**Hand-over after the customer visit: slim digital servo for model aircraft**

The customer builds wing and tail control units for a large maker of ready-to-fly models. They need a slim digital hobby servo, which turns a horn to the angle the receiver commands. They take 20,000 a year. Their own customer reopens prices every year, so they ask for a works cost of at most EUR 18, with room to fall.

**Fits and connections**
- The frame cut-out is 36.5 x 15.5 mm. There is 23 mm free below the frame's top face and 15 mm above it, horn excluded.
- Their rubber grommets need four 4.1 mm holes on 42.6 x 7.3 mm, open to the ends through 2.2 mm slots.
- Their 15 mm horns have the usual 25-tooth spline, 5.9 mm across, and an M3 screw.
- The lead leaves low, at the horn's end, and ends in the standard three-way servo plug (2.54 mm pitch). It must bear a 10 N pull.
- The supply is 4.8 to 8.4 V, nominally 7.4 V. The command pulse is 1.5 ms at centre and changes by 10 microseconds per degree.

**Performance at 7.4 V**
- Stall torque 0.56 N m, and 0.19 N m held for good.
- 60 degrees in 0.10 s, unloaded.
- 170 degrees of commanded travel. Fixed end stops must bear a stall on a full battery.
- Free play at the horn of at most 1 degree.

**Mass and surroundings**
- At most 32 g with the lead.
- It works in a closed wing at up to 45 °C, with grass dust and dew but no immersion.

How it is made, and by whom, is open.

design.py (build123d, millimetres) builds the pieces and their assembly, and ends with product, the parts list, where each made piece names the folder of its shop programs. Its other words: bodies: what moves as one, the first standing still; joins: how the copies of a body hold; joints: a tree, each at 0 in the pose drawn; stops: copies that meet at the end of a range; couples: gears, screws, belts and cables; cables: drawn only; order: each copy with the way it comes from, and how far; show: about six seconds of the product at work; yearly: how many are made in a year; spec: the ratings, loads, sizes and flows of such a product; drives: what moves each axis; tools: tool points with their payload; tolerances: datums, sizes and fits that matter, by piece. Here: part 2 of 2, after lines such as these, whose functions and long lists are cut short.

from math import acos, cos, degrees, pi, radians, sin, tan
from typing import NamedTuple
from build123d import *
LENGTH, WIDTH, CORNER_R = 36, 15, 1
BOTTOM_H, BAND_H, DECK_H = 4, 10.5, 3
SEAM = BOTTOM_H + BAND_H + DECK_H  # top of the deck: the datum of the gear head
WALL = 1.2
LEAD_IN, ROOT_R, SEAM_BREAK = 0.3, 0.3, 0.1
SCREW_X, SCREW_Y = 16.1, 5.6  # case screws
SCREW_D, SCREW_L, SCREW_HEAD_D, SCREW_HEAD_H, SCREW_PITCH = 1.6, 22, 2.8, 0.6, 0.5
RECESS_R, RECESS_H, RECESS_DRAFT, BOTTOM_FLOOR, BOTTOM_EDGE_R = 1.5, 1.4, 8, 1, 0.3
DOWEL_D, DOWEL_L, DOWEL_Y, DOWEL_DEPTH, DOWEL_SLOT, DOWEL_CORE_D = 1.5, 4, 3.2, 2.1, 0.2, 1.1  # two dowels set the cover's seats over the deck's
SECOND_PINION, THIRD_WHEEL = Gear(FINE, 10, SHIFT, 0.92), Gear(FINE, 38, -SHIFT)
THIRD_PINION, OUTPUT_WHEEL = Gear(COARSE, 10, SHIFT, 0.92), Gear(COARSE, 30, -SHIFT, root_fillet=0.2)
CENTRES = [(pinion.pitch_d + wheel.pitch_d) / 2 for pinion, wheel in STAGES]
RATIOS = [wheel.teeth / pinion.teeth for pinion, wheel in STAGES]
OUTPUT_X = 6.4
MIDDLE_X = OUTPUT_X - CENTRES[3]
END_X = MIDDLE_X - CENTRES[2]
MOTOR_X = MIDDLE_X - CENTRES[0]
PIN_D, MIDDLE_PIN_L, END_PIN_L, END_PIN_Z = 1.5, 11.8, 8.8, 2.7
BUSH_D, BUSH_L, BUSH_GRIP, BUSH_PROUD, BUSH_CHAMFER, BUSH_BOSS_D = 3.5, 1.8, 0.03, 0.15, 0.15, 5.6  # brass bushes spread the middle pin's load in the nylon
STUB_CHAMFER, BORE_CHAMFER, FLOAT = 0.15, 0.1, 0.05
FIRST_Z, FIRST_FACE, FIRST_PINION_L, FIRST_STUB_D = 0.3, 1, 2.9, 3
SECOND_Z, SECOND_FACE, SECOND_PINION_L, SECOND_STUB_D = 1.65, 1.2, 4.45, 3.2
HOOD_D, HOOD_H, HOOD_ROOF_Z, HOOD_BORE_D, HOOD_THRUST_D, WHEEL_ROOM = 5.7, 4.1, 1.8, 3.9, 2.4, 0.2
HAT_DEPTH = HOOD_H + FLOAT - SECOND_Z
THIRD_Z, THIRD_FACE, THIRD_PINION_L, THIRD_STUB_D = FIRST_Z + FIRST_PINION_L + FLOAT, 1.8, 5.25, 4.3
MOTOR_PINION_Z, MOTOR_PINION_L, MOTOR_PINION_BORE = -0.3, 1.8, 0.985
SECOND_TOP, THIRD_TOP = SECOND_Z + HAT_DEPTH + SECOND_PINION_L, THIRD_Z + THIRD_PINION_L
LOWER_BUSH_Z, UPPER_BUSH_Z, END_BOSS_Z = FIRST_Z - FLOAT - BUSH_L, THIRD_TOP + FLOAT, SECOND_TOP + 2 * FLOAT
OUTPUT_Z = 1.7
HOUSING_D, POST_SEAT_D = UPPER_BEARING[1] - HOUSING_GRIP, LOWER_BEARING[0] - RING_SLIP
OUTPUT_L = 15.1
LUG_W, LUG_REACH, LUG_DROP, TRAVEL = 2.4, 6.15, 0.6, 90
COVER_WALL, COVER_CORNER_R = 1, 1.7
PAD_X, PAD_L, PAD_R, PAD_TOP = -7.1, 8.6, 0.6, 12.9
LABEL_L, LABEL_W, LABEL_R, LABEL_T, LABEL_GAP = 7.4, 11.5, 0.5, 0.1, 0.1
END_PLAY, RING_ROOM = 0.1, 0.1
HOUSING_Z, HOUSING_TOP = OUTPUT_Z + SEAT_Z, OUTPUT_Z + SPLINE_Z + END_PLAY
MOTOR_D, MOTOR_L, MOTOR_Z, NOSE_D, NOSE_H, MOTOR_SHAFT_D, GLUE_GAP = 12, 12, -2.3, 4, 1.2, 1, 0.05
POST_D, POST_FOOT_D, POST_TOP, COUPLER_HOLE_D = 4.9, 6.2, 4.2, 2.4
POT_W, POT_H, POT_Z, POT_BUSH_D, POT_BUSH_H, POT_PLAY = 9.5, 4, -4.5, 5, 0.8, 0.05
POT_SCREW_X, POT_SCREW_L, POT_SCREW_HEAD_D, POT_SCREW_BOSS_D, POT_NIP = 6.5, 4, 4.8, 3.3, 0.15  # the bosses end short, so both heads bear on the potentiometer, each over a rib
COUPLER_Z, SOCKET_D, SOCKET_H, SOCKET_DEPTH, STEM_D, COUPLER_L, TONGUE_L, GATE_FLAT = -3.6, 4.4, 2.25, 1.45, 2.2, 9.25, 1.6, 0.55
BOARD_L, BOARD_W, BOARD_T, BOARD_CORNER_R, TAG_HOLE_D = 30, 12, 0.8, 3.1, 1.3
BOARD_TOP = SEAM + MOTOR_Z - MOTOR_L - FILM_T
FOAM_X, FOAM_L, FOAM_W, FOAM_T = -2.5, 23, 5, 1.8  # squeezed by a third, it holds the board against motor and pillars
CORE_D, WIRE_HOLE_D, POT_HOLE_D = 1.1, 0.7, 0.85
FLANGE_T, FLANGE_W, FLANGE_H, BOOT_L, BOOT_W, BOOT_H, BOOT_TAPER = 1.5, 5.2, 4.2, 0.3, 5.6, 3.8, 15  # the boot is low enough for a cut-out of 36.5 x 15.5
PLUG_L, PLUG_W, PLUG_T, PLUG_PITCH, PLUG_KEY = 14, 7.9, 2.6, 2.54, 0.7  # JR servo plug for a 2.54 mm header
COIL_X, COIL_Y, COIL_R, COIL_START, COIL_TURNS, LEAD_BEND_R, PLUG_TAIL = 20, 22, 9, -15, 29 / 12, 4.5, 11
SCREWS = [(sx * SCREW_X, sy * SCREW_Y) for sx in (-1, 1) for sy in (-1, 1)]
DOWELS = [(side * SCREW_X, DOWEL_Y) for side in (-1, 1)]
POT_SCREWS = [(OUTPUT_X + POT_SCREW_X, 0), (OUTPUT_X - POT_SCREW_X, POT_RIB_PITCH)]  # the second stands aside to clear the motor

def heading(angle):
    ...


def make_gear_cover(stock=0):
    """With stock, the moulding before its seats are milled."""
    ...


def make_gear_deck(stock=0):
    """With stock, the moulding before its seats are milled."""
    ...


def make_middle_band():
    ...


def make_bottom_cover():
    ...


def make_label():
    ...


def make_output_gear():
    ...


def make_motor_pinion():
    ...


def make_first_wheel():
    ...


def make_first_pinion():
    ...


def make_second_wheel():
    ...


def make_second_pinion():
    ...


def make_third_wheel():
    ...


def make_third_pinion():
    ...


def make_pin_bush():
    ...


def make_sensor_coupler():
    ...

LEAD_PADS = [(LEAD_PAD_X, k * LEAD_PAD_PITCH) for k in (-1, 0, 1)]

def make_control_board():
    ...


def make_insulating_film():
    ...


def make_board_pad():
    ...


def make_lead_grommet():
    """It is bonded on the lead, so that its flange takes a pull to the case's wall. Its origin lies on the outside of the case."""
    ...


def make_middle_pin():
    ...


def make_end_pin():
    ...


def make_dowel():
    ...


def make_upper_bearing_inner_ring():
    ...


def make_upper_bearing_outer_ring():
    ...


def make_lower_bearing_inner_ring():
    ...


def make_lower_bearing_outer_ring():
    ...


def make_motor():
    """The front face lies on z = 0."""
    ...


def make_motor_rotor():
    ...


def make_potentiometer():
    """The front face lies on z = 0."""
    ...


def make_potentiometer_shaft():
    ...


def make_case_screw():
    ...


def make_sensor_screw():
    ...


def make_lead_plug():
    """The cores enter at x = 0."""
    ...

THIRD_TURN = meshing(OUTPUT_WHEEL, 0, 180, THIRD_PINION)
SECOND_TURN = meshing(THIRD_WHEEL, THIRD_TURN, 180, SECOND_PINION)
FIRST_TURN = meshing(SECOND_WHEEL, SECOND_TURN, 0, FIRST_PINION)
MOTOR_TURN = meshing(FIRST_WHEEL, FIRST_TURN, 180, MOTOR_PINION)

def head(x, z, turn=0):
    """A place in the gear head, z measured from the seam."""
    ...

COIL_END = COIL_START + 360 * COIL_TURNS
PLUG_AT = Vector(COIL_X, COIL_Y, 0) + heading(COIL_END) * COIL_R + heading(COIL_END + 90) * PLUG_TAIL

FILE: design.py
def lead_core(k):
    """One core of the lead, k = -1, 0 or 1: from its pad through the grommet and round the coil to the plug."""
    side, boot_end = k * CORE_D, LENGTH / 2 + BOOT_L
    way = [(Vector(*LEAD_PADS[k + 1], BOARD_TOP + CORE_D / 2), heading(0)),
           (Vector(LENGTH / 2 - WALL - FLANGE_T, side, BOTTOM_H), heading(0)),
           (Vector(boot_end, side, BOTTOM_H), heading(0)),
           (Vector(boot_end, LEAD_BEND_R, BOTTOM_H) + heading(COIL_START) * (LEAD_BEND_R - side), heading(COIL_START + 90))]
    steps = round(COIL_TURNS * 12)
    for i in range(steps + 1):
        angle, z = COIL_START + 30 * i, BOTTOM_H + (CORE_D / 2 - BOTTOM_H) * i / steps
        way.append((Vector(COIL_X, COIL_Y, z) + heading(angle) * (COIL_R - side), heading(angle + 90)))
    way.append((PLUG_AT + Vector(0, 0, PLUG_T / 2) + heading(COIL_END + 90) * 0.9 - heading(COIL_END) * k * PLUG_PITCH, heading(COIL_END + 90)))
    return [["case", list(at), list(direction)] for at, direction in way]


if __name__ == "__main__":
    case_screw, sensor_screw, bush, dowel_pin = make_case_screw(), make_sensor_screw(), make_pin_bush(), make_dowel()
    assembly = Compound(children=[
        head(0, 0) * make_gear_deck(),  # Gear deck-1
        head(0, 0) * make_gear_cover(),  # Gear cover-1
        Location((0, 0, BOTTOM_H)) * make_middle_band(),  # Middle band-1
        Location((0, 0, 0)) * make_bottom_cover(),  # Bottom cover-1
        head(PAD_X, PAD_TOP - LABEL_T) * make_label(),  # Label-1
        *[Location((x, y, RECESS_H), (180, 0, 0)) * case_screw for x, y in SCREWS],  # Case screw
        head(MOTOR_X, MOTOR_Z) * make_motor(),  # Motor-1
        head(MOTOR_X, MOTOR_Z) * make_motor_rotor(),  # Motor rotor-1
        head(MOTOR_X, MOTOR_PINION_Z, MOTOR_TURN) * make_motor_pinion(),  # Motor pinion-1
        *[Location((x, y, SEAM + DOWEL_DEPTH - DOWEL_L)) * dowel_pin for x, y in DOWELS],  # Dowel
        head(MIDDLE_X, UPPER_BUSH_Z) * bush,  # Pin bush-1
        head(MIDDLE_X, LOWER_BUSH_Z) * bush,  # Pin bush-2
        head(MIDDLE_X, LOWER_BUSH_Z + FLOAT) * make_middle_pin(),  # Middle pin-1
        head(END_X, END_PIN_Z) * make_end_pin(),  # End pin-1
        head(MIDDLE_X, FIRST_Z, FIRST_TURN) * make_first_wheel(),  # First wheel-1
        head(MIDDLE_X, FIRST_Z, FIRST_TURN) * make_first_pinion(),  # First pinion-1
        head(END_X, SECOND_Z, SECOND_TURN) * make_second_wheel(),  # Second wheel-1
        head(END_X, SECOND_Z + HAT_DEPTH, SECOND_TURN) * make_second_pinion(),  # Second pinion-1
        head(MIDDLE_X, THIRD_TOP, THIRD_TURN) * Rot(180, 0, 0) * make_third_wheel(),  # Third wheel-1
        head(MIDDLE_X, THIRD_TOP, THIRD_TURN) * Rot(180, 0, 0) * make_third_pinion(),  # Third pinion-1
        head(OUTPUT_X, OUTPUT_Z) * make_output_gear(),  # Output gear-1
        head(OUTPUT_X, OUTPUT_Z) * make_lower_bearing_inner_ring(),  # Lower bearing inner ring-1
        head(OUTPUT_X, OUTPUT_Z) * make_lower_bearing_outer_ring(),  # Lower bearing outer ring-1
        head(OUTPUT_X, HOUSING_Z + END_PLAY) * make_upper_bearing_inner_ring(),  # Upper bearing inner ring-1
        head(OUTPUT_X, HOUSING_Z + END_PLAY) * make_upper_bearing_outer_ring(),  # Upper bearing outer ring-1
        head(OUTPUT_X, COUPLER_Z) * make_sensor_coupler(),  # Sensor coupler-1
        head(OUTPUT_X, POT_Z) * make_potentiometer(),  # Potentiometer-1
        head(OUTPUT_X, POT_Z) * make_potentiometer_shaft(),  # Potentiometer shaft-1
        *[Location((x, y, SEAM + POT_Z - POT_H), (180, 0, 0)) * sensor_screw for x, y in POT_SCREWS],  # Sensor screw
        Location((MOTOR_X, 0, BOARD_TOP)) * make_insulating_film(),  # Insulating film-1
        Location((0, 0, BOARD_TOP - BOARD_T)) * make_control_board(),  # Control board-1
        Location((FOAM_X, 0, BOTTOM_FLOOR)) * make_board_pad(),  # Board pad-1
        Location((LENGTH / 2, 0, BOTTOM_H)) * make_lead_grommet(),  # Lead grommet-1
        Location(PLUG_AT, (0, 0, (COIL_END + 90) % 360)) * make_lead_plug(),  # Lead plug-1
    ])

# ================================================================ product
MOTOR_RPM, MOTOR_STALL, EFFICIENCY = 23000, 0.0034, 0.74
RATIO = RATIOS[0] * RATIOS[1] * RATIOS[2] * RATIOS[3]
STALL = round(MOTOR_STALL * RATIO * EFFICIENCY, 2)
MOST_STALL = round(STALL * 8.4 / 7.4, 2)  # on two full cells
HORN_R, COMMANDED = 15, 85  # the controller keeps off the stops
AXIS_POSITION, DOWEL_POSITION, FACE_PLACE = 0.02, 0.03, 0.03  # zones of gear axes and dowels, and plus or minus on thrust faces: all are milled in one set-up of their moulding
BORE_BAND = [0, 0.016]  # the close bores are gauged after hardening
THIRD_SLIDE = (THIRD_WHEEL.tip_d + OUTPUT_WHEEL.tip_d) / 2 + WHEEL_ROOM - CENTRES[3]
MOTOR_NAME = "brushed DC motor 12 x 12, shaft 1, 7.4 V, 23000 rpm, stall 0.0034 N m at 1.15 A"
POT_NAME = "servo potentiometer 9.5 mm, 5k linear, 220 degrees, D shaft 2.5, three long board pins"
UPPER_NAME, LOWER_NAME = "ball bearing MR106ZZ, shielded, 6 x 10 x 3", "ball bearing 684, open, 4 x 9 x 2.5, clearance MC4, static 220 N"
CASE_FINISH, GEAR_STEEL, TOUGH_STEEL = "#3c4a4c plastic", "case-hardening steel 16MnCr5", "alloy steel 42CrMo4"
ABOVE, BELOW = [0, 0, 1], [0, 0, -1]


def made(folder, material, finish):
    return {"folder": folder, "material": material, "finish": finish}


def bought(name, material, finish, grams, **more):
    return {"bought": name, "material": material, "finish": finish, "grams": grams, **more}


def forming_thread(length):
    return [{"male": True, "d": SCREW_D, "pitch": -SCREW_PITCH, "from": [0, 0, 0], "to": [0, 0, -length]}]


def hinge(name, x, z, **more):
    return {"name": name, "type": "hinge", "on": "case", "moves": name, "at": [x, 0, SEAM + z], "axis": ABOVE, **more}


def put(way, travel, *copies):
    return {"put": list(copies), "from": way, "travel": travel}


def compound_gear(name, way):
    return {"group": f"{name} gear", "steps": [{"put": [f"{name} wheel-1"]}, put(way, 5, f"{name} pinion-1")]}


product = {
    "name": "Mini digital servo actuator",
    "yearly": 20000,
    "pieces": {
        "Gear cover": made("gear_cover", "PA6-GF30", CASE_FINISH),
        "Gear deck": made("gear_deck", "PA6-GF30", CASE_FINISH),
        "Middle band": made("middle_band", "aluminium 6063-T6", "#dc5f73 anodised aluminium"),
        "Bottom cover": made("bottom_cover", "PA6-GF30", CASE_FINISH),
        "Label": made("label", "PET", "#151213 plastic"),
        "Output gear": made("output_gear", GEAR_STEEL, "steel"),
        "Third wheel": made("third_wheel", GEAR_STEEL, "steel"),
        "Third pinion": made("third_pinion", GEAR_STEEL, "steel"),
        "Second wheel": made("second_wheel", TOUGH_STEEL, "steel"),
        "Second pinion": made("second_pinion", GEAR_STEEL, "steel"),
        "First wheel": made("first_wheel", "brass C360", "brass"),
        "First pinion": made("first_pinion", GEAR_STEEL, "steel"),
        "Motor pinion": made("motor_pinion", "brass C360", "brass"),
        "Pin bush": made("pin_bush", "brass C360", "brass"),
        "Sensor coupler": made("sensor_coupler", "acetal (POM)", "white plastic"),
        "Control board": made("control_board", "FR4", "green plastic"),
        "Insulating film": made("insulating_film", "PET", "#d9a441 plastic"),
        "Board pad": made("board_pad", "foam", "dark grey foam"),
        "Lead grommet": made("lead_grommet", "rubber NBR", "black rubber"),
        "Motor": bought(MOTOR_NAME, "steel, nickel plated", "nickel", 7),
        "Motor rotor": bought(MOTOR_NAME, "stainless steel", "steel", 0.1),  # only its shaft; the armature's mass counts with the motor
        "Potentiometer": bought(POT_NAME, "PBT-GF30", "black plastic", 0.7),
        "Potentiometer shaft": bought(POT_NAME, "brass", "brass", 0.2),
        "Upper bearing inner ring": bought(UPPER_NAME, "bearing steel 100Cr6", "steel", 0.24),
        "Upper bearing outer ring": bought(UPPER_NAME, "bearing steel 100Cr6", "steel", 0.46),
        "Lower bearing inner ring": bought(LOWER_NAME, "bearing steel 100Cr6", "steel", 0.18),
        "Lower bearing outer ring": bought(LOWER_NAME, "bearing steel 100Cr6", "steel", 0.42),
        "Middle pin": bought("hardened ground pin 1.5 x 11.8, diameter 0 to -0.002", "hardened steel, 60 HRC", "ground steel", 0.16),
        "End pin": bought("hardened ground pin 1.5 x 8.8, diameter 0 to -0.002", "hardened steel, 60 HRC", "ground steel", 0.12),
        "Dowel": {"bought": "ISO2338 1.5x4"},
        "Case screw": bought("thread-forming screw for plastics 1.6 x 22, low cross head 2.8", "steel, black zinc plated", "blackened steel", 0.33, threads=forming_thread(SCREW_L)),
        "Sensor screw": bought("thread-forming screw for plastics 1.6 x 4, washer head 4.8", "steel, zinc plated", "zinc steel", 0.13, threads=forming_thread(POT_SCREW_L)),
        "Lead plug": bought("JR servo plug, keyed, 3 gold-plated sockets at 2.54 mm, 3 A", "PBT", "black plastic", 0.5),
    },
    "bodies": {
        "case": ["Gear deck-1"],
        "output": ["Output gear-1", "Upper bearing inner ring-1", "Lower bearing outer ring-1", "Sensor coupler-1", "Potentiometer shaft-1"],
        "third gear": ["Third wheel-1", "Third pinion-1"],
        "second gear": ["Second wheel-1", "Second pinion-1"],
        "first gear": ["First wheel-1", "First pinion-1"],
        "rotor": ["Motor rotor-1", "Motor pinion-1"],
    },
    "joins": [
        ["Motor pinion-1", "Motor rotor-1", "press"],
        ["First pinion-1", "First wheel-1", "glue"],  # the stub teeth carry the torque, and retaining compound fills their play
        ["Second pinion-1", "Second wheel-1", "glue"],
        ["Third pinion-1", "Third wheel-1", "glue"],
        ["Sensor coupler-1", "Potentiometer shaft-1", "press"],  # on its crush ribs
        ["Upper bearing outer ring-1", "Gear cover-1", "press"],
        ["Lower bearing outer ring-1", "Output gear-1", "press"],
        ["Pin bush-1", "Gear cover-1", "press"],
        ["Pin bush-2", "Gear deck-1", "press"],
        ["End pin-1", "Gear cover-1", "press"],
        ["Dowel-1", "Gear cover-1", "press"],
        ["Dowel-2", "Gear cover-1", "press"],
        ["Motor-1", "Gear deck-1", "glue"],
        ["Motor-1", "Middle band-1", "glue"],  # heat-conducting silicone in both cradles
        ["Insulating film-1", "Motor-1", "glue"],
        ["Control board-1", "Motor-1", "solder"],
        ["Control board-1", "Potentiometer-1", "solder"],
        ["Board pad-1", "Bottom cover-1", "glue"],
        ["Label-1", "Gear cover-1", "glue"],
    ],
    "joints": [  # teeth and pins run in grease, which is no piece
        hinge("output", OUTPUT_X, HOUSING_Z, range=[-TRAVEL, TRAVEL]),
        hinge("third gear", MIDDLE_X, THIRD_Z),
        hinge("second gear", END_X, HOOD_H),
        hinge("first gear", MIDDLE_X, FIRST_Z),
        hinge("rotor", MOTOR_X, MOTOR_Z),
    ],
    "stops": [{"joint": "output", "at": side * TRAVEL, "between": ["Output gear-1", "Gear deck-1"]} for side in (-1, 1)],
    "couples": [
        {"follows": "third gear", "drive": "output", "ratio": -RATIOS[3], "between": ["Third pinion-1", "Output gear-1"]},
        {"follows": "second gear", "drive": "third gear", "ratio": -RATIOS[2], "between": ["Second pinion-1", "Third wheel-1"]},
        {"follows": "first gear", "drive": "second gear", "ratio": -RATIOS[1], "between": ["First pinion-1", "Second wheel-1"]},
        {"follows": "rotor", "drive": "first gear", "ratio": -RATIOS[0], "between": ["Motor pinion-1", "First wheel-1"]},
    ],
    "drives": [{"joint": "output", "by": ["Motor-1", "Motor rotor-1"], "rated": round(STALL / 3, 2), "peak": STALL, "speed": round(6 * MOTOR_RPM / RATIO), "brake": False}],
    "tools": [{"on": "Output gear-1", "at": [OUTPUT_X + HORN_R, 0, SEAM + OUTPUT_Z + OUTPUT_L], "payload_kg": 1.2}],  # a third of the stall force, at the end of the user's horn
    # Supply: 4.8 to 8.4 V (7.4 V nominal), 1.3 A at stall, from the receiver by the red and brown cores to J1.
    # Logic rail: 3.3 V, 10 mA, from regulator U2, for controller U1 and the potentiometer.
    # Command: pulses of 1.5 ms at the centre and 10 microseconds more or less for each degree, by the orange core to J1, and on to U1.
    # Motor: H-bridge of MOSFETs Q1 to Q4, by the motor's own two tags, soldered into the board at M1. One input high drives, both high brake, both low coast;
    # level shifters Q5 and Q6 hold each high switch off while the low switch of its leg is on.
    # Potentiometer: its three pins are soldered into the board at RV1; its wiper goes to an analogue input of U1.
    # There is no holding brake, fan, fuse or stop button: cutting the supply frees the shaft.
    # U1 needs a program, which is no part of this design: position loop, 60 microseconds of coasting at each change of state while Q1 or Q2 turns off, and a third of the current after 0.6 s of stall
    # The cores end over their holes in the board; their stripped ends go through and are soldered
    "cables": [{"d": CORE_D, "finish": f"{colour} plastic", "through": lead_core(k)} for k, colour in ((-1, "orange"), (0, "red"), (1, "brown"))],
    "order": [  # the servo is built upside down in its gear cover, one gear at a time
        {"put": ["Gear cover-1"]},
        put(BELOW, 14, "Upper bearing inner ring-1", "Upper bearing outer ring-1"),
        put(BELOW, 12, "Pin bush-1"),
        put(BELOW, 4, "Dowel-1", "Dowel-2"),
        {"group": "output", "steps": [{"put": ["Output gear-1"]}, put(BELOW, 4, "Lower bearing inner ring-1", "Lower bearing outer ring-1")]},
        put(BELOW, 18, "@output"),
        compound_gear("Third", BELOW),
        {"put": ["@Third gear"], "path": [[-THIRD_SLIDE, 0, 0], [0, 0, -12]]},  # down beside the output wheel, then straight into its mesh
        put(BELOW, 14, "Middle pin-1", "End pin-1"),
        compound_gear("Second", ABOVE),
        put(BELOW, 12, "@Second gear"),
        compound_gear("First", ABOVE),
        put(BELOW, 8, "@First gear"),
        {"group": "deck", "steps": [{"put": ["Gear deck-1"]}, put(ABOVE, 6, "Pin bush-2")]},
        put(BELOW, 8, "@deck"),
        {"group": "sensor", "steps": [{"put": ["Potentiometer-1", "Potentiometer shaft-1"]}, put(ABOVE, 4, "Sensor coupler-1")]},
        put(BELOW, 22, "@sensor"),  # with output and potentiometer both at mid travel
        put(BELOW, 12, "Sensor screw-1", "Sensor screw-2"),
        put(BELOW, 16, "Middle band-1"),
        {"group": "motor", "steps": [{"put": ["Motor-1", "Motor rotor-1"]}, put(ABOVE, 4, "Motor pinion-1"), put(BELOW, 4, "Insulating film-1")]},
        put(BELOW, 18, "@motor"),
        {"group": "wired board", "steps": [{"put": ["Control board-1"]}, put([1, 0, 0], 4, "Lead grommet-1", "Lead plug-1")]},  # the lead is soldered on outside the case
        put(BELOW, 6, "@wired board"),  # motor tags and sensor pins are soldered in place, from the open side, which is then lacquered
        {"group": "bottom", "steps": [{"put": ["Bottom cover-1"]}, put(ABOVE, 6, "Board pad-1")]},
        put(BELOW, 6, "@bottom"),
        put(BELOW, 25, *[f"Case screw-{k + 1}" for k in range(len(SCREWS))]),
        put(ABOVE, 5, "Label-1"),
    ],
    "tolerances": {
        "Gear deck": {"datums": [[-SCREW_X, -DOWEL_Y, 0], [MOTOR_X + NOSE_D / 2, 0, MOTOR_Z + 2 * LEAD_IN]],
                      "features": [*[{"at": at, "position": AXIS_POSITION, "size": size} for at, size in (
                          ([MIDDLE_X, 0, LOWER_BUSH_Z + BUSH_L / 2], "JS7"), ([END_X, 0, HOOD_H - 3 * LEAD_IN], "H7"),
                          ([OUTPUT_X + POST_SEAT_D / 2, 0, POST_TOP - 1], "h7"))],
                          {"at": [*DOWELS[1], -DOWEL_DEPTH / 2], "position": DOWEL_POSITION, "size": "H7"},
                          *[{"at": at, "place": FACE_PLACE} for at in (
                              [MIDDLE_X, 0, LOWER_BUSH_Z], [END_X, 1.05, HOOD_H], [OUTPUT_X + 2.2, 0, OUTPUT_Z])]]},
        "Gear cover": {"datums": [[0, (WIDTH - COVER_WALL) / 2, 0], [*DOWELS[1], DOWEL_DEPTH / 2], [*DOWELS[0], DOWEL_DEPTH / 2]],
                       "features": [*[{"at": at, "position": AXIS_POSITION, "size": size} for at, size in (
                           ([MIDDLE_X, 0, UPPER_BUSH_Z + BUSH_L / 2], "JS7"), ([END_X, 0, END_BOSS_Z + 1], "JS7"), ([OUTPUT_X, 0, HOUSING_Z + 1], "JS7"))],
                           *[{"at": [x, y, DOWEL_DEPTH / 2], "position": DOWEL_POSITION, "size": "JS7"} for x, y in DOWELS],
                           *[{"at": at, "place": FACE_PLACE} for at in (
                               [MIDDLE_X, 0, UPPER_BUSH_Z + BUSH_L], [END_X, 1.3, END_BOSS_Z], [OUTPUT_X + 4.7, 0, HOUSING_TOP])]]},
        **{f"{name} pinion": {"features": [{"at": [0, 0, length / 2], "size": BORE_BAND}]} for name, length in (("Second", SECOND_PINION_L), ("Third", THIRD_PINION_L))},
    },
    "show": [{"move": {"output": angle}, "seconds": seconds} for angle, seconds in ((60, 1), (-60, 1.4), (COMMANDED, 1.4), (-COMMANDED, 1.4), (0, 0.8))],
    "spec": {
        "grams": 32,
        "volts": 7.4,
        "mates": [["Output gear-1", "M3"]],
        "loads": [{"joint": "output", "newton_metres": MOST_STALL},
                  {"on": "Output gear-1", "newtons": round(1000 * MOST_STALL / HORN_R), "way": [0, 1, 0], "at": [OUTPUT_X, 0, SEAM + OUTPUT_Z + OUTPUT_L - 1]}],
    },
}
